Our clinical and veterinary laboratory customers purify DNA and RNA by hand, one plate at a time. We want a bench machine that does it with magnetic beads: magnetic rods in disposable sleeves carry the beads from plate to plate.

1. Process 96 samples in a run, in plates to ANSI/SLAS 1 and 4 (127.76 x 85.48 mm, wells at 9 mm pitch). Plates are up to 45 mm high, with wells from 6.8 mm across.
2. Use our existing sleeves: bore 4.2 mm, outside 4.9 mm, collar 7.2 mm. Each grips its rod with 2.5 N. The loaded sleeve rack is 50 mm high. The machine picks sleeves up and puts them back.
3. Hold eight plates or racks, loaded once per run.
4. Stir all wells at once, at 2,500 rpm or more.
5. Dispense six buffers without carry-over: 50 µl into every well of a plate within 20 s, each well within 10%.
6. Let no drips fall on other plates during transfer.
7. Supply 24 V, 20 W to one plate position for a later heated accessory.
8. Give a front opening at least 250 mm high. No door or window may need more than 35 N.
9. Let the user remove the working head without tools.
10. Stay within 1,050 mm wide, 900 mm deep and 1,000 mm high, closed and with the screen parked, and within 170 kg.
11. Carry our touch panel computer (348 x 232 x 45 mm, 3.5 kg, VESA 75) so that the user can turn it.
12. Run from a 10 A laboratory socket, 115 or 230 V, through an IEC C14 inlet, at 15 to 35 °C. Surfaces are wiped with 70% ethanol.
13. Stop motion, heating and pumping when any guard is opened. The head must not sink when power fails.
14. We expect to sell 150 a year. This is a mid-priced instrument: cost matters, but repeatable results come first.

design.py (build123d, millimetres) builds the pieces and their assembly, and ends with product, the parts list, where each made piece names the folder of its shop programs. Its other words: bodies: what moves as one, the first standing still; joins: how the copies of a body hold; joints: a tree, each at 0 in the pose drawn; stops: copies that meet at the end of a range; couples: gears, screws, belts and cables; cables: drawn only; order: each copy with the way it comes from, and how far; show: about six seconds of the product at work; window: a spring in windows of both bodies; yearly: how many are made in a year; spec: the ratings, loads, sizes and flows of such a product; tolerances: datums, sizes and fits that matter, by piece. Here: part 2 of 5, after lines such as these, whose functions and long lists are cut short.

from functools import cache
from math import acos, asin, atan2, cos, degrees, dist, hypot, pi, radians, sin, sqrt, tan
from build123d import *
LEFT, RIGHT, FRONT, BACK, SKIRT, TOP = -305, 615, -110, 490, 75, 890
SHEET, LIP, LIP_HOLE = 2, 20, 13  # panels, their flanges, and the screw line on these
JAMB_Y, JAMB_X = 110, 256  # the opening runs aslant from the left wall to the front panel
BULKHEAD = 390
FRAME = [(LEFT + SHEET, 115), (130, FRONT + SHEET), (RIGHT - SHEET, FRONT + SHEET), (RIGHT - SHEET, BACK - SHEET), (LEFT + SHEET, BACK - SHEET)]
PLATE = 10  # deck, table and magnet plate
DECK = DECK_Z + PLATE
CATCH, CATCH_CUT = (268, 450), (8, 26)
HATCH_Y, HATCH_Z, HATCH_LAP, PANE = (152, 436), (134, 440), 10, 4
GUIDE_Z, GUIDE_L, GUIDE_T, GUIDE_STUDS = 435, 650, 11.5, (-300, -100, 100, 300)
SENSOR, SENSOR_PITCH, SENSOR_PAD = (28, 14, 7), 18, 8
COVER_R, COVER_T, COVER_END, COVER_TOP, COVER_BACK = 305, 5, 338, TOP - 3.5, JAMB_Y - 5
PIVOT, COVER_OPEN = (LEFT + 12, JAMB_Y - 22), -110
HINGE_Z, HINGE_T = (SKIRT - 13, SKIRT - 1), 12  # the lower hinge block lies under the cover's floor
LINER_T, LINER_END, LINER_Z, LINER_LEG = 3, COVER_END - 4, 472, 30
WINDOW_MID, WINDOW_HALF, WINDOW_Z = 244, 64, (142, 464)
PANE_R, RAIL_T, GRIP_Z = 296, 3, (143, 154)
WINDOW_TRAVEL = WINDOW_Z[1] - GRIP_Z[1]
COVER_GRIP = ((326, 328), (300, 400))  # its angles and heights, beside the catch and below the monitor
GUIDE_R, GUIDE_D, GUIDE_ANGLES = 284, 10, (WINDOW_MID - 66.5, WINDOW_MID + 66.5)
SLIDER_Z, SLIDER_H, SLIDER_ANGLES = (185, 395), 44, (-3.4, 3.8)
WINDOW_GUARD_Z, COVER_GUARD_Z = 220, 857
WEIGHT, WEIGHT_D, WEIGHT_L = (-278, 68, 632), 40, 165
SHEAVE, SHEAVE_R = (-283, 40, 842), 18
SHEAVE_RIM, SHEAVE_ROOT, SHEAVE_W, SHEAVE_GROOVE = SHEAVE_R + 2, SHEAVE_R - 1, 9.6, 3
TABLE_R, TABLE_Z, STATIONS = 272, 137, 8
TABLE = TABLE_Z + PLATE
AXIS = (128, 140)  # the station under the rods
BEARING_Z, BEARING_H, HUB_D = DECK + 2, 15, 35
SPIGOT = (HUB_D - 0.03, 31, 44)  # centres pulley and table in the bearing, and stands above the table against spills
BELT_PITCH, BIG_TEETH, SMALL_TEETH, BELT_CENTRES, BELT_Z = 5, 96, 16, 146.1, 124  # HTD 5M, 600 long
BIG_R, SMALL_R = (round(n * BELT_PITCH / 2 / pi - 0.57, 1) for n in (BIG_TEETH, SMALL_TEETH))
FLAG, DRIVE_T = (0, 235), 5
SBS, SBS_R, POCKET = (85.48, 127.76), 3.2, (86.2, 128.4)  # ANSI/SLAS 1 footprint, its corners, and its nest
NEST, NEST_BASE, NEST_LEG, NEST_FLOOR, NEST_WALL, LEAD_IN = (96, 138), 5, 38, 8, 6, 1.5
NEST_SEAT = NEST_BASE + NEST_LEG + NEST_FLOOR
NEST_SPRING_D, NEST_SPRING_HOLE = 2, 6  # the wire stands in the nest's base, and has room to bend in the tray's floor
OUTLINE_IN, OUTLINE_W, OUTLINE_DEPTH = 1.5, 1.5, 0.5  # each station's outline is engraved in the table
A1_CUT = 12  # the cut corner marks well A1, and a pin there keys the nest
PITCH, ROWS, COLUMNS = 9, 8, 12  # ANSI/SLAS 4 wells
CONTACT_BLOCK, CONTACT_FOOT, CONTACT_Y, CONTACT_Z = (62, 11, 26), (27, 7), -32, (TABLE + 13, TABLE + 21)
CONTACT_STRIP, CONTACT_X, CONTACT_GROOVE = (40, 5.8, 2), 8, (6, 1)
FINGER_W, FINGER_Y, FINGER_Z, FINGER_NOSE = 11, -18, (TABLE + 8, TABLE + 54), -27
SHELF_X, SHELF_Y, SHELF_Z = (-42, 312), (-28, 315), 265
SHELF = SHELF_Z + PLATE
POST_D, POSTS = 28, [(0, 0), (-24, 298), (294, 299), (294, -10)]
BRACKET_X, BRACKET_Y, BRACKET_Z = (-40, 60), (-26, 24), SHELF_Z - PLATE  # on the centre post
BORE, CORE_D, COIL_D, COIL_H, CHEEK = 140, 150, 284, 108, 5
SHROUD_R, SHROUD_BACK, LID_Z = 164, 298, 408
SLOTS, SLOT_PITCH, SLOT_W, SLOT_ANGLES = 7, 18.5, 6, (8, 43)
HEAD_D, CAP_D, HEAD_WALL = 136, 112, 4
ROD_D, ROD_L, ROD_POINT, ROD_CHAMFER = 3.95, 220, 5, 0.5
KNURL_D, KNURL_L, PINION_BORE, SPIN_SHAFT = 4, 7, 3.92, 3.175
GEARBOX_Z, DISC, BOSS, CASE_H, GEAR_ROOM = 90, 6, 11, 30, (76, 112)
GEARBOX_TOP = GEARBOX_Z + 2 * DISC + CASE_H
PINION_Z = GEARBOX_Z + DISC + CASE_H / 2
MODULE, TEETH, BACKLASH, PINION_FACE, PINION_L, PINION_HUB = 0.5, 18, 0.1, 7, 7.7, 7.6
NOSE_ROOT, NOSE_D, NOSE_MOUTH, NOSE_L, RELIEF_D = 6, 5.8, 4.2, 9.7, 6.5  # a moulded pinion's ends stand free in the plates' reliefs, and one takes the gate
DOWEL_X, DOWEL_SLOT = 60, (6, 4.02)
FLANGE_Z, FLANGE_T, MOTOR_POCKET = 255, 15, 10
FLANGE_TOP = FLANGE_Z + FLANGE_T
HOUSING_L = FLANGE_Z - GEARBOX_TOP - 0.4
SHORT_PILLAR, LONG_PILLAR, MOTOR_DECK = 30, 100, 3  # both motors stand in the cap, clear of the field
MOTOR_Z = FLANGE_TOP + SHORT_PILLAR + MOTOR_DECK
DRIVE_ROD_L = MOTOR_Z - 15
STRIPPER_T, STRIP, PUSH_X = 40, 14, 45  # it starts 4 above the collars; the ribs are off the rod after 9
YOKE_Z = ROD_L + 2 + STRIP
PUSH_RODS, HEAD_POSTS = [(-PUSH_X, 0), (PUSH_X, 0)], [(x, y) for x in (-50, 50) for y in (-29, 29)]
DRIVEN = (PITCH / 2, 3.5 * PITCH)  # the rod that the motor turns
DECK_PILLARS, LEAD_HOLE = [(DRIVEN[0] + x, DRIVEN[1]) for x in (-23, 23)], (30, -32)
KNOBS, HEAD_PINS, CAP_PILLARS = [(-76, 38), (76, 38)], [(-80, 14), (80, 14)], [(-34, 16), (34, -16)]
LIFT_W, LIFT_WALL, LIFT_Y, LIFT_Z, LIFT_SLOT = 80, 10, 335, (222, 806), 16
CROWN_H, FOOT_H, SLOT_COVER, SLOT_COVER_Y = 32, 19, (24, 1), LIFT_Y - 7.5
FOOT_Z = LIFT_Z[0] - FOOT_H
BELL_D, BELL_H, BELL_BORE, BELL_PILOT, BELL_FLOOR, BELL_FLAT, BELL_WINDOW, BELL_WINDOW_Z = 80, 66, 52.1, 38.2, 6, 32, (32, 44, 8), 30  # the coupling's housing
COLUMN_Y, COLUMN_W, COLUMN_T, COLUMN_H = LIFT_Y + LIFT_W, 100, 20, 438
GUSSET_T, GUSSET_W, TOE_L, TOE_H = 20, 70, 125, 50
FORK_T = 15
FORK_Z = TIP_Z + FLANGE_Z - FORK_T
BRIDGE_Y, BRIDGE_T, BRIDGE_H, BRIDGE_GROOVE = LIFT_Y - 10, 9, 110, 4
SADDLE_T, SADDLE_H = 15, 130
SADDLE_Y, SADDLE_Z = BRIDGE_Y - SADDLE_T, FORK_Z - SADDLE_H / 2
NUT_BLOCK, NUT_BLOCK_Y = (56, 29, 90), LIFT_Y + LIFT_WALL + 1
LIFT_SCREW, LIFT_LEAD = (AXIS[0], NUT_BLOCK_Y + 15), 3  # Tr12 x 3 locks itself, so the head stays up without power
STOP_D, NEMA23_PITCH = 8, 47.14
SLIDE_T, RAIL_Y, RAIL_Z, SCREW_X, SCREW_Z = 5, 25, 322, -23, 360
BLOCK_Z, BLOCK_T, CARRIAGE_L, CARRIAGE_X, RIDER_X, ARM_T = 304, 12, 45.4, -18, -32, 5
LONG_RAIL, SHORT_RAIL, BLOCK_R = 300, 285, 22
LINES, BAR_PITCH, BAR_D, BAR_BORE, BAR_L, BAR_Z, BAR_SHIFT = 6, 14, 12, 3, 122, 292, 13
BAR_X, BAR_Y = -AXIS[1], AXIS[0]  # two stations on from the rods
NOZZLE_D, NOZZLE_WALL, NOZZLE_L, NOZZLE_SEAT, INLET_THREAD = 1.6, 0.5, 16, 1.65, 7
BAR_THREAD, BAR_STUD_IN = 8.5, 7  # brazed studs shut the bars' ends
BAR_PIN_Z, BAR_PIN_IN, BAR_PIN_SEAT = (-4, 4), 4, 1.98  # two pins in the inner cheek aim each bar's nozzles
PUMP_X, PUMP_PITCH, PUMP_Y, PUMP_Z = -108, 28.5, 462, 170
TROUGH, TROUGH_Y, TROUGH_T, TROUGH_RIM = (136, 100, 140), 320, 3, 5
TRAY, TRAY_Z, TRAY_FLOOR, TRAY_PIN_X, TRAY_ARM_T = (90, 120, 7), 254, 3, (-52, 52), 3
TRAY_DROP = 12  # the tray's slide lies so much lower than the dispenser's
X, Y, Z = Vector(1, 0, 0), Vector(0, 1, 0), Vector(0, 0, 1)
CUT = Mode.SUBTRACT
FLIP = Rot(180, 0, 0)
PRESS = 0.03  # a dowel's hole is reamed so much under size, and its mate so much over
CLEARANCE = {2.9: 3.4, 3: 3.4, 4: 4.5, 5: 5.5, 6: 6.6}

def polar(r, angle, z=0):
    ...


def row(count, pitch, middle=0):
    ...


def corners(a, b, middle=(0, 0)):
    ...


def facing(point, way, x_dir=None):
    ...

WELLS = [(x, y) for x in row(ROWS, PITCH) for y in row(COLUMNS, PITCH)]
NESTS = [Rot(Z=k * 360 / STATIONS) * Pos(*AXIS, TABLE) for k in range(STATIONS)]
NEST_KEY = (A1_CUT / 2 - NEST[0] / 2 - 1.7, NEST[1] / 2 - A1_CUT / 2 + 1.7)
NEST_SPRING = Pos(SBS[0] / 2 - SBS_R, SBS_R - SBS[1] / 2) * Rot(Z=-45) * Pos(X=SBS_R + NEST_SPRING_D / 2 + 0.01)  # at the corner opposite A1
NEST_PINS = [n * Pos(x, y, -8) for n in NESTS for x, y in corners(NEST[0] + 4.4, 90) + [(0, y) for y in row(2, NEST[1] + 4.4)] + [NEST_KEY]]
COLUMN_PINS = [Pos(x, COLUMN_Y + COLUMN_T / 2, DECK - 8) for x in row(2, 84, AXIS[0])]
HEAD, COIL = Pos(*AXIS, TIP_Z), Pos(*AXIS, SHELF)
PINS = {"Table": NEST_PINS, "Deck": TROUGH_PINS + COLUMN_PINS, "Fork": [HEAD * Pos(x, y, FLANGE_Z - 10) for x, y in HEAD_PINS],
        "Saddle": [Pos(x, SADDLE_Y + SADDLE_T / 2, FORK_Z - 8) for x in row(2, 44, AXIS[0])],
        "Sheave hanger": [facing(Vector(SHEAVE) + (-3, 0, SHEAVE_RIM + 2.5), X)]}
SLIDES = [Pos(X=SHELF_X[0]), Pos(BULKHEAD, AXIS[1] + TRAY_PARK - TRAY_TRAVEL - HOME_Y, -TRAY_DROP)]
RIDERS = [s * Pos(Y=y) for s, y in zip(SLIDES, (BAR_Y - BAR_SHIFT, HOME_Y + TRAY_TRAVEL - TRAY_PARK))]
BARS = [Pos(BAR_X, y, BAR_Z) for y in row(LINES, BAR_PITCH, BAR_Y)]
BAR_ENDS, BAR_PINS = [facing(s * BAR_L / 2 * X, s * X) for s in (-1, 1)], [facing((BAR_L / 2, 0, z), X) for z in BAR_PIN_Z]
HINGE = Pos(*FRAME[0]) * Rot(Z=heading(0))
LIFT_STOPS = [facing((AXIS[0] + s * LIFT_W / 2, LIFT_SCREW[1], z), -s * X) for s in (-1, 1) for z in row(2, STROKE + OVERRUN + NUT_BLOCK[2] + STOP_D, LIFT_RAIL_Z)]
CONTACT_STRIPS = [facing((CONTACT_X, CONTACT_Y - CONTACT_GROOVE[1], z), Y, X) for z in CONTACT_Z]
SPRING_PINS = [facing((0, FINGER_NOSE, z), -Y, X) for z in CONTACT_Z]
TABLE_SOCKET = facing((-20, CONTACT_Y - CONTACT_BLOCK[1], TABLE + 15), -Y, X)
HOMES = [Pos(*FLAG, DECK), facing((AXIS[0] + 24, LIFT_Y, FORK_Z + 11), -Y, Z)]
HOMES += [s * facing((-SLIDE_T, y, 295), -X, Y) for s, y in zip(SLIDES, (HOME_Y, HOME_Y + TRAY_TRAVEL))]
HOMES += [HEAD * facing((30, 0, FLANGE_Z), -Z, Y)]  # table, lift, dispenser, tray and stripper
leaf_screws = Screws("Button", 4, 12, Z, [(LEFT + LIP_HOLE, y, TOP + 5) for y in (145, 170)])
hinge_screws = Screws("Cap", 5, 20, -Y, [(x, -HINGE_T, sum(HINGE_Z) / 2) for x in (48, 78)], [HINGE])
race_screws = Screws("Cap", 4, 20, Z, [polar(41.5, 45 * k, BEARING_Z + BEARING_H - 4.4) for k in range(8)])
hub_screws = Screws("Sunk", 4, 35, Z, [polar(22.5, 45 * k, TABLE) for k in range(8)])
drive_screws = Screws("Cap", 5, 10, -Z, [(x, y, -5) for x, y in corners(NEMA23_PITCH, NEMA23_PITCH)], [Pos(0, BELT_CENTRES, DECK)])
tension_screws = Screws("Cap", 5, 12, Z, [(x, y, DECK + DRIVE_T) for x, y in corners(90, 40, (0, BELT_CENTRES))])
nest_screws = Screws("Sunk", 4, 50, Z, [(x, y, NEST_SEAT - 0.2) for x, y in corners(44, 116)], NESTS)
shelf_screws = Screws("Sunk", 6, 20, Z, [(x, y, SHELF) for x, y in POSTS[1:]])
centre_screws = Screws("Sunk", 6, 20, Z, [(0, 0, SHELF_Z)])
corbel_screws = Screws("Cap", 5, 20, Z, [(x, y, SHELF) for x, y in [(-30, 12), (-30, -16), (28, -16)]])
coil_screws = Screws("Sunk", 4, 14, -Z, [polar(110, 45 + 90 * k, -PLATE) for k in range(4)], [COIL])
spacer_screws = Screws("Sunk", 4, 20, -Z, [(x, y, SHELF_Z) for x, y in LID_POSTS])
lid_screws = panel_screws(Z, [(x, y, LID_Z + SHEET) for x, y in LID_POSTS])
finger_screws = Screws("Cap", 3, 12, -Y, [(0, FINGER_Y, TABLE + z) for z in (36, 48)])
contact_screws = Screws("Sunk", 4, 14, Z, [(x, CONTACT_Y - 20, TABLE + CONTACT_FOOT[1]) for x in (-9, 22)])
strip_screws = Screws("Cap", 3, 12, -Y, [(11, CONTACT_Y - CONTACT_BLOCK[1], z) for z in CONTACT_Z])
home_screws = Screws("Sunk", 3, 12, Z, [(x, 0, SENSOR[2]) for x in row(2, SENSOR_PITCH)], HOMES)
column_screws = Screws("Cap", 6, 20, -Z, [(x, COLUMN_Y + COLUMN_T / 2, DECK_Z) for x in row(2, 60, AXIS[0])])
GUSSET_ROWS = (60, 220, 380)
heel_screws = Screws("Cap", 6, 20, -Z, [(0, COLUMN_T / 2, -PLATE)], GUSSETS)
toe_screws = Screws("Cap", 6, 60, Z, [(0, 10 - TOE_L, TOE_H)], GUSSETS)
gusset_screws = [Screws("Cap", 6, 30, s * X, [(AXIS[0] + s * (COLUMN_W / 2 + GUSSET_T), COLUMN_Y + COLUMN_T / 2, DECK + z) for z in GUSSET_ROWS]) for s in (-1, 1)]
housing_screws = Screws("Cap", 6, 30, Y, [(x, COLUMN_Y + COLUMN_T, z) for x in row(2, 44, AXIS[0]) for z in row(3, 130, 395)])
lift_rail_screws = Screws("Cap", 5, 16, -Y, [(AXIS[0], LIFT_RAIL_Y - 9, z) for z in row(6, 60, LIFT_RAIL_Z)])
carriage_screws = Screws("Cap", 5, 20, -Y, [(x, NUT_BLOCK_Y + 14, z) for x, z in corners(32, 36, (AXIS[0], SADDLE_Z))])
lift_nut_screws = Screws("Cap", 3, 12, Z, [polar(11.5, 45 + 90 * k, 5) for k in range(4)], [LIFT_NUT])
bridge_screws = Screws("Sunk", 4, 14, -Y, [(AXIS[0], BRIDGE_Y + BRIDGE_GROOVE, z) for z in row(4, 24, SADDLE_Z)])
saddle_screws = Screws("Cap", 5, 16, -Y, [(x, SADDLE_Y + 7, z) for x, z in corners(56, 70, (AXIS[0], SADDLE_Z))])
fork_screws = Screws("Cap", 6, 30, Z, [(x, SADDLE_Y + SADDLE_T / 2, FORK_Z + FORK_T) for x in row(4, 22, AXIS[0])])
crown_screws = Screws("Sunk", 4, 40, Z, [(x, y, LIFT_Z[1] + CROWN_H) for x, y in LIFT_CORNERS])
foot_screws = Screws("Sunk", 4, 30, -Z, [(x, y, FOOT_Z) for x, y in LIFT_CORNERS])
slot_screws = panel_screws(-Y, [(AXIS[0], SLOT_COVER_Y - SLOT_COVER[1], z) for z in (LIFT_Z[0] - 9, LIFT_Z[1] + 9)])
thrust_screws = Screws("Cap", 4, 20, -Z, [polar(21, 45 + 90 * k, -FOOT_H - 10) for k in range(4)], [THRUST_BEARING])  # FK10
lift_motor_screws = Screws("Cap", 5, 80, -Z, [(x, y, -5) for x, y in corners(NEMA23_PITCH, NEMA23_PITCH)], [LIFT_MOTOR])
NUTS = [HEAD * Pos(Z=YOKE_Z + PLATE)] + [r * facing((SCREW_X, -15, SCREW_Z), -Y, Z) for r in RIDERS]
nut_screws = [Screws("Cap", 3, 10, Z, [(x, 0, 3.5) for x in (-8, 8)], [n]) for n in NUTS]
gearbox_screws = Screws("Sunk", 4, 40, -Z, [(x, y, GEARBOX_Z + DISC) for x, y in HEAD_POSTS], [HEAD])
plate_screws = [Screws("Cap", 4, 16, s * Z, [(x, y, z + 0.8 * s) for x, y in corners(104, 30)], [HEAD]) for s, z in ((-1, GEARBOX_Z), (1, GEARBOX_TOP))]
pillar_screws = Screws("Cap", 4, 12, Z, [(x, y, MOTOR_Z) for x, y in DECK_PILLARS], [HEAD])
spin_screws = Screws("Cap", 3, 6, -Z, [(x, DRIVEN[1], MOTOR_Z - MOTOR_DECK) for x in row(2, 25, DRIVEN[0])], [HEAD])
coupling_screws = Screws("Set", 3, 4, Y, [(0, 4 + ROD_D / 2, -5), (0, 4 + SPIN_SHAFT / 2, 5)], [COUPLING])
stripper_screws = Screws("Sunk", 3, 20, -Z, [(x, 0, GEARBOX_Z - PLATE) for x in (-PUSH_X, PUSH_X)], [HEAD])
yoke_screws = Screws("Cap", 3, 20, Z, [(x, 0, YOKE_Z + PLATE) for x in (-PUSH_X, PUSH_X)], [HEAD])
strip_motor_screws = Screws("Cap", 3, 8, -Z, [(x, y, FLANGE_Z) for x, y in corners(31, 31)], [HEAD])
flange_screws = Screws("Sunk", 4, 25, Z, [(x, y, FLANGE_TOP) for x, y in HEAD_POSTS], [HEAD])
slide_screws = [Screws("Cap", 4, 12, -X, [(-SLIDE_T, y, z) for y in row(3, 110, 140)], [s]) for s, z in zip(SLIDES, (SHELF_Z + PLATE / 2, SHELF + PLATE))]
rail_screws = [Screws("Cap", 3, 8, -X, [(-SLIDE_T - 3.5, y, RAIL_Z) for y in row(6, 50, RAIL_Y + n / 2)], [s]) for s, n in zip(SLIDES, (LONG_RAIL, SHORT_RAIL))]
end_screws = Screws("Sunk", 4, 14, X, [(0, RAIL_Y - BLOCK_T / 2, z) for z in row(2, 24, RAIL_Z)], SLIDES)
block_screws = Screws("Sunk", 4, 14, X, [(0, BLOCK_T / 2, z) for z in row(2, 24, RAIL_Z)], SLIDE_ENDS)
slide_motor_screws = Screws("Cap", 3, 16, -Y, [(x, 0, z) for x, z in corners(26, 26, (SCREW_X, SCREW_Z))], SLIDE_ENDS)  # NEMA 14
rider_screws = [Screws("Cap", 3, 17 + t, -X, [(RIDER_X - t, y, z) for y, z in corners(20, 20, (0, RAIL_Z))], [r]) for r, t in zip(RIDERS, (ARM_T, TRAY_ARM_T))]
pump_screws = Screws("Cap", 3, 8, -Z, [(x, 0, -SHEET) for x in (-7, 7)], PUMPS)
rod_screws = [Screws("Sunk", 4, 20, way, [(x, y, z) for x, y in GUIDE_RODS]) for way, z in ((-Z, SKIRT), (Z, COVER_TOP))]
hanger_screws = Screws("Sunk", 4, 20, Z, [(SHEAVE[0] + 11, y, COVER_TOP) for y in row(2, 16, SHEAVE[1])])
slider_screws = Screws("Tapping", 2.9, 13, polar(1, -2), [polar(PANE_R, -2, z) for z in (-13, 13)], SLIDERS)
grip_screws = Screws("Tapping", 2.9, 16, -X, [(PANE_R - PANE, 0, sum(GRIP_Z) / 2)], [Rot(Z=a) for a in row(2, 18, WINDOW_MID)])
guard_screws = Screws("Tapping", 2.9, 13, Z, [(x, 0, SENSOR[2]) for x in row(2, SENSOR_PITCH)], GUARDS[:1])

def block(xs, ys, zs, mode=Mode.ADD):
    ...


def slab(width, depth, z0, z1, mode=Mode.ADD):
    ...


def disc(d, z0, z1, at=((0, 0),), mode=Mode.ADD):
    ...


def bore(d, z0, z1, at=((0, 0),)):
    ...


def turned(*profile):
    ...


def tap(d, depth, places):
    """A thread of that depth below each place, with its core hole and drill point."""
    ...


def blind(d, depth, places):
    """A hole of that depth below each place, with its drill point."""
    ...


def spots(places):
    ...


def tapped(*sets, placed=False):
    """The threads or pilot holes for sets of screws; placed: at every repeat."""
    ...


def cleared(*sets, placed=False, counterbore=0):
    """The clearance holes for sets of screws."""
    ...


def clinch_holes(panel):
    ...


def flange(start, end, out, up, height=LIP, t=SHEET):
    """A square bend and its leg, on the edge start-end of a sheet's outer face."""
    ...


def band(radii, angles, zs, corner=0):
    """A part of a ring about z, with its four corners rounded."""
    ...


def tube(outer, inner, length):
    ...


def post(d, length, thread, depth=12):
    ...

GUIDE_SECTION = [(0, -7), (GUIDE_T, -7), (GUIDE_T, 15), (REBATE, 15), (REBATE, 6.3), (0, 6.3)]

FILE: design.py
def make_hatch_guide():
    with BuildPart() as p:
        with BuildSketch():
            Polygon(*GUIDE_SECTION, align=None)
        extrude(amount=GUIDE_L / 2, both=True)
        with Locations(*[facing((0, 0, z), X) for z in GUIDE_STUDS]):
            bore(CLEARANCE[3], 0, GUIDE_T)
    return p.part


def make_hatch_strike():
    with BuildPart() as p:
        block((0, SHEET), (-15, 15), (-14, 0))
        add(flange((0, -15, 0), (0, 15, 0), Z, X, 16))
    return p.part


def make_hinge_block():
    with BuildPart() as p:
        with BuildSketch(Plane.XY.offset(HINGE_Z[0])) as s:
            Polygon((12, 0), (12, -28), (34, -28), (34, -HINGE_T), (86, -HINGE_T), (86, 0), align=None)
            fillet(s.vertices().filter_by(lambda v: v.Y < 0 and v.X < 40), 6)
        extrude(amount=HINGE_Z[1] - HINGE_Z[0])
        with Locations(HINGE.inverse()):
            bore(6 - PRESS, *HINGE_Z, [PIVOT])
        cleared(hinge_screws)
    return p.part


def make_hinge_leaf():
    with BuildPart() as p:
        with BuildSketch(Plane.XY.offset(TOP)):
            SlotCenterPoint((PIVOT[0], PIVOT[1] + 41), PIVOT, 22)
        extrude(amount=5)
        bore(6 - PRESS, TOP, TOP + 5, [PIVOT])
        cleared(leaf_screws)
    return p.part


# ---- Cover and window
def make_cover_shell():
    zs = (SKIRT, COVER_TOP)
    with BuildPart() as p:
        add(band((COVER_R - COVER_T, COVER_R), (180, COVER_END), zs))
        block((LEFT, LEFT + COVER_T), (0, COVER_BACK), zs)
        block((LEFT, LEFT + COVER_T), (COVER_BACK - 4, COVER_BACK), (SKIRT, DECK + 2), CUT)  # swings past frame and deck
        add(band((COVER_R - 2 * COVER_T, COVER_R + COVER_T), row(2, 2 * WINDOW_HALF - 1, WINDOW_MID), WINDOW_Z, 10), mode=CUT)
    return p.part


def cover_end(z, kink):
    """The cover's floor or top; its straight edge runs aslant from behind the pivot to x = kink."""
    with BuildPart() as p:
        with BuildSketch(Plane.XY.offset(z)):
            Circle(COVER_R - COVER_T)
            Rectangle(COVER_R - COVER_T, COVER_BACK, align=(Align.MAX, Align.MIN))
            Polygon((LEFT, COVER_BACK), (LEFT, -COVER_R - 1), (COVER_R, -COVER_R - 1), (COVER_R, FRONT - 2), (kink, FRONT - 2), (LEFT + COVER_T, COVER_BACK),
                    align=None, mode=Mode.INTERSECT)
        extrude(amount=PLATE)
        bore(8, z, z + PLATE, [PIVOT])
        cleared(*rod_screws, hanger_screws)
    return p.part


def make_cover_floor():
    return cover_end(SKIRT, FRAME[1][0])


def make_cover_top():
    return cover_end(COVER_TOP - PLATE, JAMB_X - 2)


LINER_START = Vector(LEFT + COVER_T + 1.2, COVER_BACK - 0.7)
LINER_RUN = polar(COVER_R - COVER_T - 0.3, LINER_END) - LINER_START
LINER = facing(LINER_START, LINER_RUN.cross(Z), LINER_RUN)
LINER_PORT = (LINER_LEG / 2, WINDOW_GUARD_Z)  # for the window sensor's lead


def make_cover_liner():  # it screens the raised sash, its weight and the sheave
    top, foot = COVER_TOP - PLATE, SKIRT + PLATE
    with BuildPart() as p:
        with BuildSketch() as s:
            Polygon((0, foot), (LINER_LEG, foot), (LINER_LEG, LINER_Z), (LINER_RUN.length, LINER_Z), (LINER_RUN.length, top), (0, top), align=None)
            fillet(s.vertices().sort_by_distance((LINER_LEG, LINER_Z))[0], 5)
        extrude(amount=LINER_T)
        bore(10, 0, LINER_T, [LINER_PORT])
    return p.part


def make_sensor_pad():
    with BuildPart() as p:
        slab(*SENSOR[:2], -SENSOR_PAD, 0)
        bore(2.3, -SENSOR_PAD, 0, spots(guard_screws.seats))
    return p.part


def make_window_pane():
    with BuildPart() as p:
        add(band((PANE_R - PANE, PANE_R), row(2, 2 * WINDOW_HALF + 12, WINDOW_MID), (WINDOW_Z[0] - 6, WINDOW_Z[1] + 8)))
        cleared(slider_screws, grip_screws, placed=True)
    return p.part


def make_window_rail():
    with BuildPart() as p:
        add(band((PANE_R, PANE_R + RAIL_T), row(2, 2 * WINDOW_HALF + 2, WINDOW_MID), (WINDOW_Z[0] - 4, WINDOW_Z[0] + 18)))
        cleared(grip_screws, placed=True)
    return p.part


def make_window_grip():
    with BuildPart() as p:
        add(band((PANE_R + RAIL_T, COVER_R + 16), row(2, 25), GRIP_Z))
        fillet(p.edges().filter_by(Axis.Z).sort_by_distance((0, 0, 0))[-2:], 4)
        with Locations(Rot(Z=-WINDOW_MID)):
            tapped(grip_screws, placed=True)
    return p.part


def make_window_slider():
    with BuildPart() as p:
        add(band((GUIDE_R - 8, PANE_R - PANE), SLIDER_ANGLES, row(2, SLIDER_H)))
        bore(GUIDE_D + 0.4, -SLIDER_H, SLIDER_H, [(GUIDE_R, 0)])
        tapped(slider_screws)
        tap(4, 10, [facing(polar(GUIDE_R, 2, -SLIDER_H / 2), -Z)])  # for the cord's threaded end
    return p.part


def make_guide_rod():
    return post(GUIDE_D, COVER_TOP - SKIRT - 2 * PLATE, 4)


def make_stop_sleeve():
    return tube(14, GUIDE_D + 0.4, SLIDER_Z[0] - SLIDER_H / 2 - SKIRT - PLATE)


def make_weight_stop():
    return tube(14, GUIDE_D + 0.4, WEIGHT[2] - WINDOW_TRAVEL - 7 - SKIRT - PLATE)


def make_counterweight():
    with BuildPart() as p:
        disc(WEIGHT_D, 0, WEIGHT_L)
        bore(GUIDE_D + 0.3, 0, WEIGHT_L)
        tap(4, 10, [Pos(SHEAVE[0] - WEIGHT[0], SHEAVE[1] + SHEAVE_R - WEIGHT[1], WEIGHT_L)])  # for the cord's threaded end
    return p.part


def make_sheave():
    with BuildPart() as p:
        disc(2 * SHEAVE_RIM, *row(2, SHEAVE_W))
        bore(2 * SHEAVE_RIM, *row(2, SHEAVE_GROOVE))
        disc(2 * SHEAVE_ROOT, *row(2, SHEAVE_GROOVE))
        bore(6, *row(2, SHEAVE_W))
    return p.part


def make_sheave_hanger():
    x, y, z = SHEAVE
    with BuildPart() as p:
        block((x + 5, x + 17), row(2, 30, y), (z - 10, COVER_TOP - PLATE))
        tapped(hanger_screws)
        with Locations(facing(SHEAVE, X)):
            bore(5, 5, 17)
        with Locations(*PINS["Sheave hanger"]):
            bore(4 - PRESS, 0, 20)
    return p.part


def make_catch_block():
    with BuildPart() as p:
        block((CATCH[0] - 8, COVER_R), (FRONT - 28, FRONT - 3.5), row(2, 44, CATCH[1]))
        disc(2 * (COVER_R - COVER_T), 0, TOP, mode=Mode.INTERSECT)
    return p.part


def make_cover_grip():  # fingers hook behind it and pull forwards
    with BuildPart() as p:
        add(band((COVER_R, COVER_R + 20), *COVER_GRIP))
        fillet(p.edges().filter_by(Axis.Z).sort_by_distance((0, 0, 0))[-2:], 4)
    return p.part


def make_strike_plate():
    with BuildPart() as p:
        slab(12, 44, 0, 1.5)
        fillet(p.edges().filter_by(Axis.Z), 2)
    return p.part


# ---- Table
def make_bearing_shim():
    with BuildPart() as p:
        disc(95, DECK, BEARING_Z)
        bore(72, DECK, BEARING_Z)
        cleared(race_screws)
    return p.part


GROOVE_R, GROOVE_DEPTH, TIP_R = 1.6, 2.1, 0.6  # HTD 5M
GROOVE_CIRCLE = BIG_R - GROOVE_DEPTH + GROOVE_R


def make_table_pulley():
    z = BEARING_Z + BEARING_H
    with BuildPart() as p:
        with BuildSketch(Plane.XY.offset(TABLE_Z)) as s:
            Circle(BIG_R)
            with PolarLocations(GROOVE_CIRCLE, BIG_TEETH):
                Circle(GROOVE_R, mode=CUT)
            fillet(s.vertices(), TIP_R)
        extrude(amount=z + 1 - TABLE_Z)
        disc(58, z, z + 1)
        bore(HUB_D, z, TABLE_Z)
        cleared(hub_screws)
    return p.part


def make_hub_spigot():
    return tube(*SPIGOT)


def make_drive_plate():
    with BuildPart() as p:
        with BuildSketch():
            RectangleRounded(110, 76, 6)
            Circle(19.25, mode=CUT)
            with Locations(*corners(90, 40)):
                SlotOverall(11.5, 5.5, rotation=90, mode=CUT)  # to tighten the belt
        extrude(amount=DRIVE_T)
        tapped(drive_screws)
    return p.part


def table_blank():
    with BuildPart() as p:
        disc(2 * TABLE_R, TABLE_Z, TABLE)
        bore(HUB_D, TABLE_Z, TABLE)
        bore(4 - PRESS, TABLE_Z, TABLE, spots(NEST_PINS))
        bore(6 - PRESS, TABLE_Z, TABLE, [FLAG])
        bore(4, TABLE_Z, TABLE, spots(contact_screws.seats))
        with Locations(Rot(Z=50)):  # under a nest, a key reaches the screws that tighten the belt
            bore(6.6, TABLE_Z, TABLE, [(hypot(s.position.X, s.position.Y), 0) for s in tension_screws.seats[:2]])
        cleared(hub_screws)
    return p.part


def station_line():
    with BuildSketch() as s:
        add(nest_outline())
        offset(amount=-OUTLINE_IN - 3)
        offset(amount=3)
    return s.sketch


def make_table():
    with BuildSketch() as groove:
        offset(station_line(), OUTLINE_W / 2)
        offset(amount=-OUTLINE_W, mode=CUT)
    with BuildPart() as p:
        add(table_blank())
        with BuildSketch(*NESTS):
            add(groove.sketch)
        extrude(amount=-OUTLINE_DEPTH, mode=CUT)
    return p.part


def nest_outline():
    with BuildSketch() as s:
        Rectangle(*NEST)
        fillet(s.vertices().sort_by_distance(NEST_KEY)[1:], 6)
        chamfer(s.vertices().sort_by_distance(NEST_KEY)[0], A1_CUT)
    return s.sketch


def make_nest_base():
    with BuildPart() as p:
        with BuildSketch():
            add(nest_outline())
        extrude(amount=NEST_BASE)
        bore(NEST_SPRING_D - 0.02, 0, NEST_BASE, spots([NEST_SPRING]))
        tapped(nest_screws)
    return p.part


def make_nest_leg():
    return tube(10, 5, NEST_LEG)


def make_nest_spring():  # drawn as a plate holds it; free, it leans 1.5 further in at the plate
    z = NEST_SEAT + 3
    with BuildPart() as p:
        disc(NEST_SPRING_D, 0, z)
        with BuildSketch(Plane.XY.offset(z)):
            Circle(NEST_SPRING_D / 2)
        revolve(axis=Axis((6, 0, z), (0, 1, 0)), revolution_arc=60)  # the top bends outwards to lead the plate in
    return p.part


def make_nest_tray():  # SBS nest: a rim along each side and two guides at each end; the corners are open
    with BuildPart() as p:
        slab(*NEST, NEST_SEAT, NEST_SEAT + NEST_WALL)
        with Locations(((POCKET[0] - SBS[0]) / 2, (SBS[1] - POCKET[1]) / 2)):  # the two sides at A1 centre the plate
            slab(*POCKET, NEST_SEAT, NEST_SEAT + NEST_WALL, CUT)
        chamfer(p.faces().sort_by(Axis.Z)[-1].inner_wires()[0].edges(), LEAD_IN)
        with BuildSketch(Plane.XY.offset(NEST_SEAT)):
            Rectangle(30, NEST[1])
            with Locations(*corners(*NEST)):
                Rectangle(24, 24)
        extrude(amount=NEST_WALL, mode=CUT)
        with BuildSketch(Plane.XY.offset(NEST_SEAT)):
            add(nest_outline())
        extrude(amount=-NEST_FLOOR)
        bore(NEST_SPRING_HOLE, NEST_SEAT - NEST_FLOOR, NEST_SEAT, spots([NEST_SPRING]))
        cleared(nest_screws)
    return p.part


def contact_blank():
    xs = row(2, CONTACT_BLOCK[0])
    with BuildPart() as p:
        block(xs, (CONTACT_Y - CONTACT_BLOCK[1], CONTACT_Y), (TABLE, TABLE + CONTACT_BLOCK[2]))
        chamfer(p.edges().filter_by(Axis.Y).group_by(Axis.Z)[-1], 2)
        block(xs, (CONTACT_Y - CONTACT_FOOT[0], CONTACT_Y), (TABLE, TABLE + CONTACT_FOOT[1]))
        with Locations(TABLE_SOCKET):
            bore(10, -CONTACT_BLOCK[1], 0)  # M10 x 0.75
        cleared(contact_screws, strip_screws)
    return p.part


def make_contact_block():
    with BuildPart() as p:
        add(contact_blank())
        with BuildSketch(*CONTACT_STRIPS):
            SlotCenterToCenter(CONTACT_STRIP[0] - CONTACT_STRIP[1], CONTACT_GROOVE[0])
        extrude(amount=CONTACT_GROOVE[1], mode=CUT)
    return p.part


def make_contact_strip():
    with BuildPart() as p:
        with BuildSketch():
            SlotOverall(*CONTACT_STRIP[:2])
        extrude(amount=CONTACT_STRIP[2])
        bore(3, 0, CONTACT_STRIP[2], spots([CONTACT_STRIPS[0].inverse() * strip_screws.seats[0]]))
    return p.part


def make_contact_finger():
    with BuildPart() as p:
        with BuildSketch(Plane.XZ), Locations((0, sum(FINGER_Z) / 2)):
            SlotOverall(FINGER_Z[1] - FINGER_Z[0], FINGER_W, rotation=90)
        extrude(amount=-FINGER_Y)
        with BuildSketch(Plane.XZ), Locations((0, sum(CONTACT_Z) / 2)):
            SlotOverall(sum(CONTACT_Z) - 2 * FINGER_Z[0], FINGER_W, rotation=90)
        extrude(amount=-FINGER_NOSE)
        bore(POST_D, *FINGER_Z)
        with Locations(*SPRING_PINS):
            bore(3.1, -8, 0)
            slab(FINGER_W, 4, -10.5, -7, CUT)  # the lead is soldered on through this window
        cleared(finger_screws)
    return p.part


# ---- Magnet
def make_post(top=SHELF_Z):
    return post(POST_D, top - DECK, 6)


def make_centre_post():
    with BuildPart() as p:
        add(make_post(BRACKET_Z))
        with Locations((0, 0, -DECK)):
            tapped(finger_screws)
    return p.part


def make_post_bracket():
    with BuildPart() as p:
        block(BRACKET_X, BRACKET_Y, (BRACKET_Z, SHELF_Z))
        fillet(p.edges().filter_by(Axis.Z), 6)
        cleared(centre_screws)
        tapped(corbel_screws)
    return p.part


def make_support_plate():
    with BuildPart() as p:
        block(SHELF_X, SHELF_Y, (SHELF_Z, SHELF))
        fillet(p.edges().filter_by(Axis.Z), 4)
        bore(BORE, SHELF_Z, SHELF, [AXIS])
        cleared(shelf_screws, corbel_screws, coil_screws, spacer_screws, placed=True)
        tapped(slide_screws[0], placed=True)
    return p.part


def make_former_tube():
    return tube(CORE_D, BORE, LID_Z - SHELF - 2)


def make_former_cheek():
    with BuildPart() as p:
        disc(COIL_D + 6, 0, CHEEK)
        bore(CORE_D + 0.2, 0, CHEEK)
        tapped(coil_screws)
    return p.part


def make_coil_winding():  # drawn as one with the polyester film that wraps it
    return tube(COIL_D, CORE_D + 0.2, COIL_H)


def make_lid_spacer():
    return post(10, LID_Z - SHELF, 4)


def make_shroud():  # of steel, as is its lid: they lead the flux back from the rods' tops
    back = SHROUD_BACK - AXIS[1]
    with BuildPart() as p:
        add(band((SHROUD_R - SHEET, SHROUD_R), (180, 360), (SHELF, LID_Z)))
        for x in row(2, 2 * SHROUD_R - SHEET):
            block(row(2, SHEET, x), (0, back), (SHELF, LID_Z))
        with Locations(*[(0, 0, z) for z in row(SLOTS, SLOT_PITCH, (SHELF + LID_Z) / 2)]):
            for side in (-1, 1):
                ends = sorted(270 + side * a for a in SLOT_ANGLES)
                add(band(row(2, 10, SHROUD_R), ends, row(2, SLOT_W)), mode=CUT)
                with Locations(*[facing(polar(SHROUD_R, a), polar(1, a), Z) for a in ends]):
                    bore(SLOT_W, -5, 5)
    return p.part


def make_shroud_lid():
    with BuildPart() as p:
        disc(2 * SHROUD_R + 4, LID_Z, LID_Z + SHEET, [AXIS])
        split(bisect_by=Plane.XZ.offset(-AXIS[1]))
        block(row(2, 2 * SHROUD_R + 4, AXIS[0]), (AXIS[1], SHROUD_BACK), (LID_Z, LID_Z + SHEET))
        bore(BORE + 2, LID_Z, LID_Z + SHEET, [AXIS])
        cleared(lid_screws)
    return p.part


# ---- Lift
def make_column():
    with BuildPart() as p:
        block(row(2, COLUMN_W, AXIS[0]), (COLUMN_Y, COLUMN_Y + COLUMN_T), (DECK, DECK + COLUMN_H))
        tapped(column_screws, *gusset_screws)
        cleared(housing_screws)
        blind(4 + PRESS, 10, [facing((x, y, DECK), -Z) for x, y in spots(COLUMN_PINS)])
    return p.part


def make_gusset():
    with BuildPart() as p:
        with BuildSketch(Plane.YZ) as s:
            Polygon((COLUMN_T, 0), (COLUMN_T, COLUMN_H), (-GUSSET_W, COLUMN_H), (-GUSSET_W, TOE_H), (-TOE_L, TOE_H), (-TOE_L, 0), align=None)
            fillet(s.vertices().sort_by_distance((-GUSSET_W, TOE_H))[0], 35)
            chamfer(s.vertices().sort_by_distance((-GUSSET_W, COLUMN_H))[0], 10)
        extrude(amount=GUSSET_T / 2, both=True)
        with Locations(*[facing((0, COLUMN_T / 2, z), X) for z in GUSSET_ROWS]):
            bore(CLEARANCE[6], *row(2, GUSSET_T))
        tapped(heel_screws)
        cleared(toe_screws)
    return p.part


SLOT_END = LIFT_STOPS[0].position.Z  # the slot runs out at the top, where the nut block goes in


def make_lift_housing():
    with BuildPart() as p:
        with BuildSketch(Plane((AXIS[0], LIFT_Y + LIFT_W / 2, LIFT_Z[0]))):
            Rectangle(LIFT_W, LIFT_W)
            offset(amount=-LIFT_WALL, mode=CUT)
        extrude(amount=LIFT_Z[1] - LIFT_Z[0])
        with BuildSketch(Plane.XZ.offset(-LIFT_Y)):
            SlotCenterPoint((AXIS[0], LIFT_Z[1]), (AXIS[0], SLOT_END), LIFT_SLOT)
        extrude(amount=-LIFT_WALL, mode=CUT)
        for s, places in ((housing_screws, housing_screws.places), (lift_rail_screws, lift_rail_screws.places), (home_screws, home_screws.places[2:4])):
            with Locations(*places):
                bore(s.d, -s.length - LIFT_WALL, 0)  # tapped right through the wall
        with Locations(*LIFT_STOPS):
            bore(STOP_D - PRESS, 0, LIFT_WALL)
        tapped(crown_screws, foot_screws)
    return p.part


def lift_end(z, height):
    """The block that shuts an end of the tube; it stands out in front to carry the slot's cover."""
    with BuildPart() as p:
        block(row(2, LIFT_W, AXIS[0]), (SLOT_COVER_Y, COLUMN_Y), (z, z + height))
        fillet(p.edges().filter_by(Axis.Z).group_by(Axis.Y)[0], 3)
        cleared(crown_screws, foot_screws)
        tapped(slot_screws)
    return p.part


def make_column_crown():
    with BuildPart() as p:
        add(lift_end(LIFT_Z[1], CROWN_H))
        blind(10, BLOCK_T + 2, [facing((*LIFT_SCREW, LIFT_Z[1]), -Z)])
    return p.part


THRUST_PILOT = 34  # FK10


def make_lift_foot(seat=THRUST_PILOT):
    with BuildPart() as p:
        add(lift_end(FOOT_Z, FOOT_H))
        bore(seat, FOOT_Z, LIFT_Z[0], [LIFT_SCREW])
        tapped(thrust_screws, lift_motor_screws, placed=True)
    return p.part


def make_coupling_housing():  # it centres on the thrust bearing's flange, and takes the pilot of a NEMA 23
    with BuildPart() as p:
        disc(BELL_D, 0, BELL_H)
        split(bisect_by=Plane.XZ.offset(-BELL_FLAT))
        bore(BELL_PILOT, 0, BELL_FLOOR)
        bore(BELL_BORE, BELL_FLOOR, BELL_H)
        with BuildSketch(Plane.XZ), Locations((0, BELL_WINDOW_Z)):
            RectangleRounded(*BELL_WINDOW)
        extrude(amount=-BELL_FLAT, mode=CUT)
        bore(6, 0, BELL_H, spots(lift_motor_screws.seats))
    return p.part


def make_slot_cover():
    with BuildPart() as p:
        with BuildSketch(Plane.XZ.offset(-SLOT_COVER_Y)), Locations((AXIS[0], sum(LIFT_Z) / 2)):
            RectangleRounded(SLOT_COVER[0], LIFT_Z[1] - LIFT_Z[0] + 2 * FOOT_H - 2, 2)
        extrude(amount=SLOT_COVER[1])
        cleared(slot_screws)
    return p.part

def make_nut_block():  # its tongue reaches out through the slot
    zs = row(2, NUT_BLOCK[2], SADDLE_Z)
    with BuildPart() as p:
        block(row(2, NUT_BLOCK[0], AXIS[0]), (NUT_BLOCK_Y, NUT_BLOCK_Y + NUT_BLOCK[1]), zs)
        block(row(2, LIFT_SLOT - 2, AXIS[0]), (BRIDGE_Y + BRIDGE_T, NUT_BLOCK_Y), zs)
        bore(16.25, *zs, [LIFT_SCREW])
        cleared(carriage_screws, counterbore=9.5)
        tapped(bridge_screws, lift_nut_screws, placed=True)
    return p.part


def make_bridge_plate():  # the slot's cover runs through its groove, behind the saddle
    zs = row(2, BRIDGE_H, SADDLE_Z)
    with BuildPart() as p:
        block(row(2, LIFT_W, AXIS[0]), (BRIDGE_Y, BRIDGE_Y + BRIDGE_T), zs)
        block(row(2, SLOT_COVER[0] + 3, AXIS[0]), (BRIDGE_Y, BRIDGE_Y + BRIDGE_GROOVE), zs, CUT)
        cleared(bridge_screws)
        tapped(saddle_screws)
    return p.part


def make_saddle():
    with BuildPart() as p:
        block(row(2, LIFT_W, AXIS[0]), (SADDLE_Y, BRIDGE_Y), row(2, SADDLE_H, SADDLE_Z))
        cleared(saddle_screws, counterbore=9.5)
        tapped(fork_screws)
        blind(4 - PRESS, 10, [(x, y, FORK_Z) for x, y in spots(PINS["Saddle"])])
    return p.part


def make_fork():
    half = [(90, 0), (90, 70), (LIFT_W / 2, 150), (LIFT_W / 2, BRIDGE_Y - AXIS[1])]
    with BuildPart() as p:
        with BuildSketch(Plane((*AXIS, FORK_Z))) as s:
            Polygon(*half, *[(-x, y) for x, y in half[::-1]], align=None)
            Circle(HEAD_D / 2 + 1, mode=CUT)
            fillet(s.vertices(), 6)
        extrude(amount=FORK_T)
        with Locations((*AXIS, FORK_Z)):
            bore(6, 0, FORK_T, KNOBS)
            bore(4 - PRESS, 0, FORK_T, HEAD_PINS)
        bore(4 + PRESS, FORK_Z, FORK_Z + FORK_T, spots(PINS["Saddle"]))
        cleared(fork_screws)
    return p.part


# ---- Head
def make_rod(length=ROD_L):
    with BuildPart() as p:
        add(turned((0, 0), (0.4, 0), (ROD_D / 2, ROD_POINT), (ROD_D / 2, length - ROD_CHAMFER), (ROD_D / 2 - ROD_CHAMFER, length), (0, length)))
        disc(KNURL_D, *row(2, KNURL_L, PINION_Z))  # knurled for the pinion
    return p.part


def make_drive_rod():
    return make_rod(DRIVE_ROD_L)


def pinion(hole):
    pitch_r, pressure = MODULE * TEETH / 2, radians(20)
    base_r, tip_r, root_r = pitch_r * cos(pressure), pitch_r + MODULE, pitch_r - 1.25 * MODULE

    def flank(r, side):
        roll = acos(min(1, base_r / r))
        half = (pi * MODULE / 2 - BACKLASH) / 2 / pitch_r + tan(pressure) - pressure - tan(roll) + roll
        return polar(r, side * degrees(half))

    with BuildSketch() as tooth:
        with BuildLine():
            for side in (-1, 1):
                ThreePointArc(flank(base_r, side), flank(pitch_r + 0.1, side), flank(tip_r, side))
            Line(flank(tip_r, -1), flank(tip_r, 1))
            Polyline(flank(base_r, -1), flank(root_r - 0.2, -1), flank(root_r - 0.2, 1), flank(base_r, 1))
        make_face()
    with BuildPart() as p:
        with BuildSketch():
            Circle(root_r)
            with PolarLocations(0, TEETH):
                add(tooth.sketch)
        extrude(amount=PINION_FACE / 2, both=True)
        disc(PINION_HUB, *row(2, PINION_L))
        bore(hole, *row(2, PINION_L))
    return p.part


def make_pinion():
    with BuildPart() as p:
        add(pinion(PINION_BORE))
        with Locations(Rot(), FLIP):
            add(turned((PINION_BORE / 2, PINION_L / 2), (NOSE_ROOT / 2, PINION_L / 2), (NOSE_D / 2, NOSE_L / 2), (NOSE_MOUTH / 2, NOSE_L / 2)))
    return p.part


def make_drive_pinion():
    return pinion(KNURL_D - PRESS)


def make_bearing_plate():  # one dowel in a hole and one in a slot align the plates and let them grow with heat
    with BuildPart() as p:
        with BuildSketch():
            Circle(HEAD_D / 2)
            with Locations((DOWEL_X, 0)):
                SlotOverall(*DOWEL_SLOT, mode=CUT)
        extrude(amount=DISC)
        with BuildSketch(Plane.XY.offset(DISC)):
            RectangleRounded(GEAR_ROOM[0] - 1, GEAR_ROOM[1] - 1, 6)
        extrude(amount=BOSS)
        bore(4, 0, DISC, WELLS + [(-DOWEL_X, 0)])
        bore(RELIEF_D, DISC, DISC + BOSS, WELLS)  # relieved beyond the journals, and filled with grease
        bore(6.3, 0, DISC, PUSH_RODS)
        bore(13, 0, DISC, HEAD_POSTS)
        bore(5, 0, DISC, spots(plate_screws[0].seats))
    return p.part


def make_gear_case():
    zs = row(2, CASE_H, PINION_Z)
    with BuildPart() as p:
        with BuildSketch(Plane.XY.offset(zs[0])):
            Circle(HEAD_D / 2)
            RectangleRounded(*GEAR_ROOM, 6, mode=CUT)
        extrude(amount=CASE_H)
        bore(7, *zs, PUSH_RODS)
        bore(4 - PRESS, *zs, [(-DOWEL_X, 0), (DOWEL_X, 0)])
        cleared(gearbox_screws)
        tapped(*plate_screws)
    return p.part


def make_head_post():  # the four carry the gear case and centre the housing
    return post(12, FLANGE_Z - GEARBOX_TOP + DISC, 4)


def make_motor_deck():
    with BuildPart() as p:
        with BuildSketch(Plane((*DRIVEN, MOTOR_Z))):
            SlotOverall(60, 19.5)
            Circle(6.6, mode=CUT)
        extrude(amount=-MOTOR_DECK)
        cleared(spin_screws, pillar_screws)
    return p.part


def make_coupling():
    with BuildPart() as p:
        disc(12, -9, 9)
        bore(3.2, -9, 9)
        bore(4, -9, 0)
        with Locations(*coupling_screws.seats):
            bore(3, -12, 1)
    return p.part


def make_stripper():
    with BuildPart() as p:
        with BuildSketch(Plane.XY.offset(GEARBOX_Z)) as s:
            Rectangle(*GEAR_ROOM)
            Rectangle(2 * PUSH_X + 14, 16)
            fillet(s.vertices(), 6)
        extrude(amount=-PLATE)
        with BuildSketch(Plane.XY.offset(GEARBOX_Z)):
            RectangleRounded(*GEAR_ROOM, 6)
        extrude(amount=-STRIPPER_T)
        bore(5, 0, GEARBOX_Z, WELLS)
        cleared(stripper_screws)
    return p.part


def make_push_rod():
    return post(5.95, YOKE_Z - GEARBOX_Z, 3, 11)


def make_yoke():
    with BuildPart() as p:
        slab(2 * PUSH_X + 12, 20, YOKE_Z, YOKE_Z + PLATE)
        bore(10.5, YOKE_Z, YOKE_Z + PLATE)
        bore(3, YOKE_Z, YOKE_Z + PLATE, [(-8, 0), (8, 0)])
        cleared(yoke_screws)
    return p.part


def make_yoke_stop():
    return tube(10, 6, YOKE_Z - STRIP - GEARBOX_TOP)


def make_head_housing():
    return tube(HEAD_D, HEAD_D - 2 * HEAD_WALL, HOUSING_L)


def make_head_flange():
    with BuildPart() as p:
        with BuildSketch(Plane.XY.offset(FLANGE_Z)) as s:
            Circle(HEAD_D / 2 + 4)
            with Locations((0, 27)):
                Rectangle(178, 46)
            fillet([v for v in s.vertices() if v.Y > 1], 6)
        extrude(amount=FLANGE_T)
        with BuildSketch(Plane.XY.offset(FLANGE_TOP)):
            RectangleRounded(46, 46, 6)
        extrude(amount=-MOTOR_POCKET, mode=CUT)
        bore(22.5, FLANGE_Z, FLANGE_TOP)
        bore(CLEARANCE[6], FLANGE_Z, FLANGE_TOP, [DRIVEN, LEAD_HOLE])
        bore(CLEARANCE[6], FLANGE_Z, FLANGE_TOP, KNOBS)
        bore(4.1, FLANGE_Z, FLANGE_TOP, HEAD_PINS)
        bore(4, FLANGE_Z, FLANGE_TOP, CAP_PILLARS + DECK_PILLARS)
        cleared(flange_screws, strip_motor_screws)
        with Locations(HEAD.inverse() * HOMES[4]):
            tapped(home_screws)
    return p.part


SOCKET_Z = 75


def make_head_cap():
    with BuildPart() as p:
        disc(CAP_D, 0, LONG_PILLAR + HEAD_WALL)
        chamfer(p.edges().sort_by(Axis.Z)[-1], 2)
        bore(CAP_D - 2 * HEAD_WALL, 0, LONG_PILLAR)
        bore(CLEARANCE[4], 0, LONG_PILLAR + HEAD_WALL, CAP_PILLARS)
        with Locations(facing((0, 0, SOCKET_Z), X)):
            bore(16.25, 0, CAP_D)
    return p.part


# ---- Slides, dispenser and drip tray
def slide_plate(k, rail):
    with BuildPart() as p:
        block((-SLIDE_T, 0), (RAIL_Y - BLOCK_T, RAIL_Y + rail + BLOCK_T), (SHELF_Z - 4, RAIL_Z + 20))
        fillet(p.edges().filter_by(Axis.X), 2)
        cleared(slide_screws[k], end_screws)
        tapped(rail_screws[k])
        with Locations((0, RAIL_Y + rail)):
            cleared(block_screws)
        with Locations(SLIDES[k].inverse() * HOMES[2 + k]):
            tapped(home_screws)
    return p.part


def make_dispenser_beam():
    return slide_plate(0, LONG_RAIL)


def make_tray_beam():
    return slide_plate(1, SHORT_RAIL)


def make_end_block():
    with BuildPart() as p:
        block((SCREW_X - 9, -SLIDE_T), (RAIL_Y - BLOCK_T, RAIL_Y), (BLOCK_Z, SCREW_Z + 15))
        chamfer(p.edges().filter_by(Axis.Y).group_by(Axis.Z)[-1].sort_by(Axis.X)[-1], 8)
        with Locations(facing((SCREW_X, RAIL_Y, SCREW_Z), -Y)):
            bore(10, 0, BLOCK_T)
        tapped(end_screws)
    return p.part


def make_motor_block():
    with BuildPart() as p:
        with BuildSketch(Plane.XZ) as s:
            Polygon((-SLIDE_T, BLOCK_Z), (-SLIDE_T, SCREW_Z), (SCREW_X - BLOCK_R, SCREW_Z), (SCREW_X - BLOCK_R, RAIL_Z + 8), (SCREW_X, BLOCK_Z), align=None)
            with Locations((SCREW_X, SCREW_Z)):
                Circle(BLOCK_R)
                Circle(11.25, mode=CUT)
            fillet(s.vertices().sort_by_distance((-SLIDE_T, SCREW_Z - 13))[0], 6)
        extrude(amount=-BLOCK_T)
        cleared(slide_motor_screws)
        tapped(block_screws)
    return p.part


def make_rider():
    with BuildPart() as p:
        with BuildSketch(Plane.XZ) as s:
            nose = [(CARRIAGE_X + x, RAIL_Z - z) for x, z in ((-4, 32), (4, 32), (4, 23), (0, 17))]  # passes 2 in front of the home sensor
            Polygon((RIDER_X, RAIL_Z - 16), *nose, (CARRIAGE_X, SCREW_Z - 15), (SCREW_X + 13, SCREW_Z - 15),
                    (SCREW_X + 13, SCREW_Z + 15), (RIDER_X, SCREW_Z + 15), align=None)
            fillet(s.vertices().filter_by_position(Axis.X, CARRIAGE_X - 1, CARRIAGE_X + 1), 6)
        extrude(amount=15, both=True)
        with Locations(RIDERS[0].inverse() * NUTS[1]):
            bore(10.5, -30, 0)
            tapped(nut_screws[1])
        cleared(rider_screws[0])
    return p.part


def bar_cheek(x, hanger):
    with BuildPart() as p:
        with BuildSketch(Plane.YZ.offset(x)) as s:
            with Locations((BAR_Y, BAR_Z)):
                Rectangle(LINES * BAR_PITCH + 6, 20)
            if hanger:
                with Locations((BAR_Y - BAR_SHIFT, BAR_Z)):
                    Rectangle(30, 80, align=(Align.CENTER, Align.MIN))
            fillet(s.vertices(), 5)
        extrude(amount=ARM_T)
        with Locations(*[bar * Rot(Y=90) for bar in BARS]):
            bore(4.2, -BAR_L, BAR_L)
            if hanger:
                bore(2.1, 0, BAR_L, [(z, 0) for z in BAR_PIN_Z])
        cleared(rider_screws[0], placed=True)
    return p.part


def make_inner_cheek():
    return bar_cheek(BAR_X + BAR_L / 2, True)


def make_outer_cheek():
    return bar_cheek(BAR_X - BAR_L / 2 - ARM_T, False)


def make_manifold():
    with BuildPart() as p:
        with Locations(Rot(Y=90)):
            disc(BAR_D, *row(2, BAR_L))
            bore(BAR_BORE, *row(2, BAR_L))
        tap(4, BAR_THREAD, BAR_ENDS)
        blind(BAR_PIN_SEAT, BAR_PIN_IN + 1, BAR_PINS)
        tap(4, INLET_THREAD, [Pos(Z=BAR_D / 2)])
        bore(NOZZLE_SEAT, -BAR_D, 0, [(x, 0) for x in row(COLUMNS, PITCH)])
    return p.part


def make_nozzle():
    return tube(NOZZLE_D, NOZZLE_D - 2 * NOZZLE_WALL, NOZZLE_L)


def make_pump_ledge():
    (x0, x1), y = row(2, LINES * PUMP_PITCH + 10, PUMP_X), BACK - 3 * SHEET
    with BuildPart() as p:
        block((x0, x1), (PUMP_Y - 14, y), (PUMP_Z - SHEET, PUMP_Z))
        add(flange((x0, y, PUMP_Z), (x1, y, PUMP_Z), Y, -Z, 30))
        cleared(pump_screws, placed=True)
        clinch_holes("Pump ledge")
    return p.part


def make_trough():
    (x0, x1), ys = row(2, TROUGH[0] - 2 * TROUGH_T), row(2, TROUGH[1] - 4 * TROUGH_T)
    with BuildPart() as p:
        block((x0, x1), ys, (0, TROUGH_T))
        for y, out in zip(ys, (-Y, Y)):
            add(flange((x0, y, 0), (x1, y, 0), out, Z, TROUGH[2], TROUGH_T))
    return p.part


def make_trough_end():
    with BuildPart() as p:
        slab(TROUGH_T, TROUGH[1], 0, TROUGH[2])
        fillet(p.edges().filter_by(Axis.X).group_by(Axis.Z)[0], 2 * TROUGH_T)
    return p.part


def make_trough_rim():
    with BuildPart() as p:
        with BuildSketch():
            RectangleRounded(*[size + 2 * TROUGH_T for size in TROUGH[:2]], TROUGH_T)
            Rectangle(*[size - 2 * TROUGH_T for size in TROUGH[:2]], mode=CUT)
        extrude(amount=TROUGH_RIM)
    return p.part


def make_tray_arm():
    x, z, ys = BULKHEAD + RIDER_X - 2 * TRAY_ARM_T, TRAY_Z - TRAY_ARM_T, row(2, 34, AXIS[1])
    with BuildPart() as p:
        block((AXIS[0] - 60, x), ys, (z, TRAY_Z))
        bore(4 - PRESS, z, TRAY_Z, [(AXIS[0] + off, AXIS[1]) for off in TRAY_PIN_X])
        add(flange((x, ys[0], z), (x, ys[1], z), X, Z, RAIL_Z - TRAY_DROP + 17 - z, TRAY_ARM_T))
        cleared(rider_screws[1], placed=True)
    return p.part


def make_drip_tray():
    with BuildPart() as p:
        with BuildSketch() as s:
            Rectangle(2 * TRAY_PIN_X[1] + 20, TRAY[1])
            with Locations((TRAY_PIN_X[1], TRAY[1] / 2)):
                Rectangle(20, 60)  # the tab passes beside the stripper
            fillet(s.vertices(), 9)
        extrude(amount=TRAY_FLOOR)
        with BuildSketch():
            RectangleRounded(*TRAY[:2], 9)
            offset(amount=-3, mode=CUT)
        extrude(amount=TRAY[2])
        bore(CLEARANCE[4], 0, TRAY_FLOOR, [(x, 0) for x in TRAY_PIN_X])
    return p.part


# ---- Bought parts
def hexagon(flats, z0, z1):
    with BuildPart() as p:
        with BuildSketch(Plane.XY.offset(z0)):
            RegularPolygon(flats / 2, 6, major_radius=False)
        extrude(amount=z1 - z0)
    return p.part


@cache
def make_screw(kind, d, length):
    with BuildPart() as p:
        disc(d, -length, 0)
        if kind == "Cap":
            disc({3: 5.5, 4: 7, 5: 8.5, 6: 10, 8: 13}[d], 0, d)
            add(hexagon({3: 2.5, 8: 6}.get(d, d - 1), 0.45 * d, d), mode=CUT)
        elif kind == "Button":
            disc(1.9 * d, 0, 0.55 * d)
            fillet(p.edges().sort_by(Axis.Z)[-1], 0.47 * d)
            add(hexagon(2.5, 0.2 * d, d), mode=CUT)
        elif kind == "Sunk":
            add(turned((0, 0), (1.12 * d, 0), (0, -1.12 * d)))
            add(hexagon({3: 2, 4: 2.5, 6: 4}[d], -0.44 * d, 0), mode=CUT)
        elif kind == "Set":
            add(hexagon(d / 2, -2, 0), mode=CUT)
        else:
            disc(5.6, 0, 2.2)
            fillet(p.edges().sort_by(Axis.Z)[-1], 1)
            slab(3, 0.7, 0.8, 3, CUT)
            slab(0.7, 3, 0.8, 3, CUT)
    return p.part


def make_nut(d, flats, height):
    with BuildPart() as p:
        add(hexagon(flats, 0, height))
        bore(d, 0, height)
    return p.part


def make_bush(inner, outer, length, rim):
    with BuildPart() as p:
        disc(outer, 0, length)
        disc(rim, -1, 0)
        bore(inner, -1, length)
    return p.part


def make_foot():
    with BuildPart() as p:
        add(turned((0, 0), (12.5, 0), (12.5, 6), (8, 13), (0, 13)))
    return p.part


def make_foot_stud():
    with BuildPart() as p:
        add(hexagon(14, 13, 20))
        disc(10, 20, 70)
    return p.part
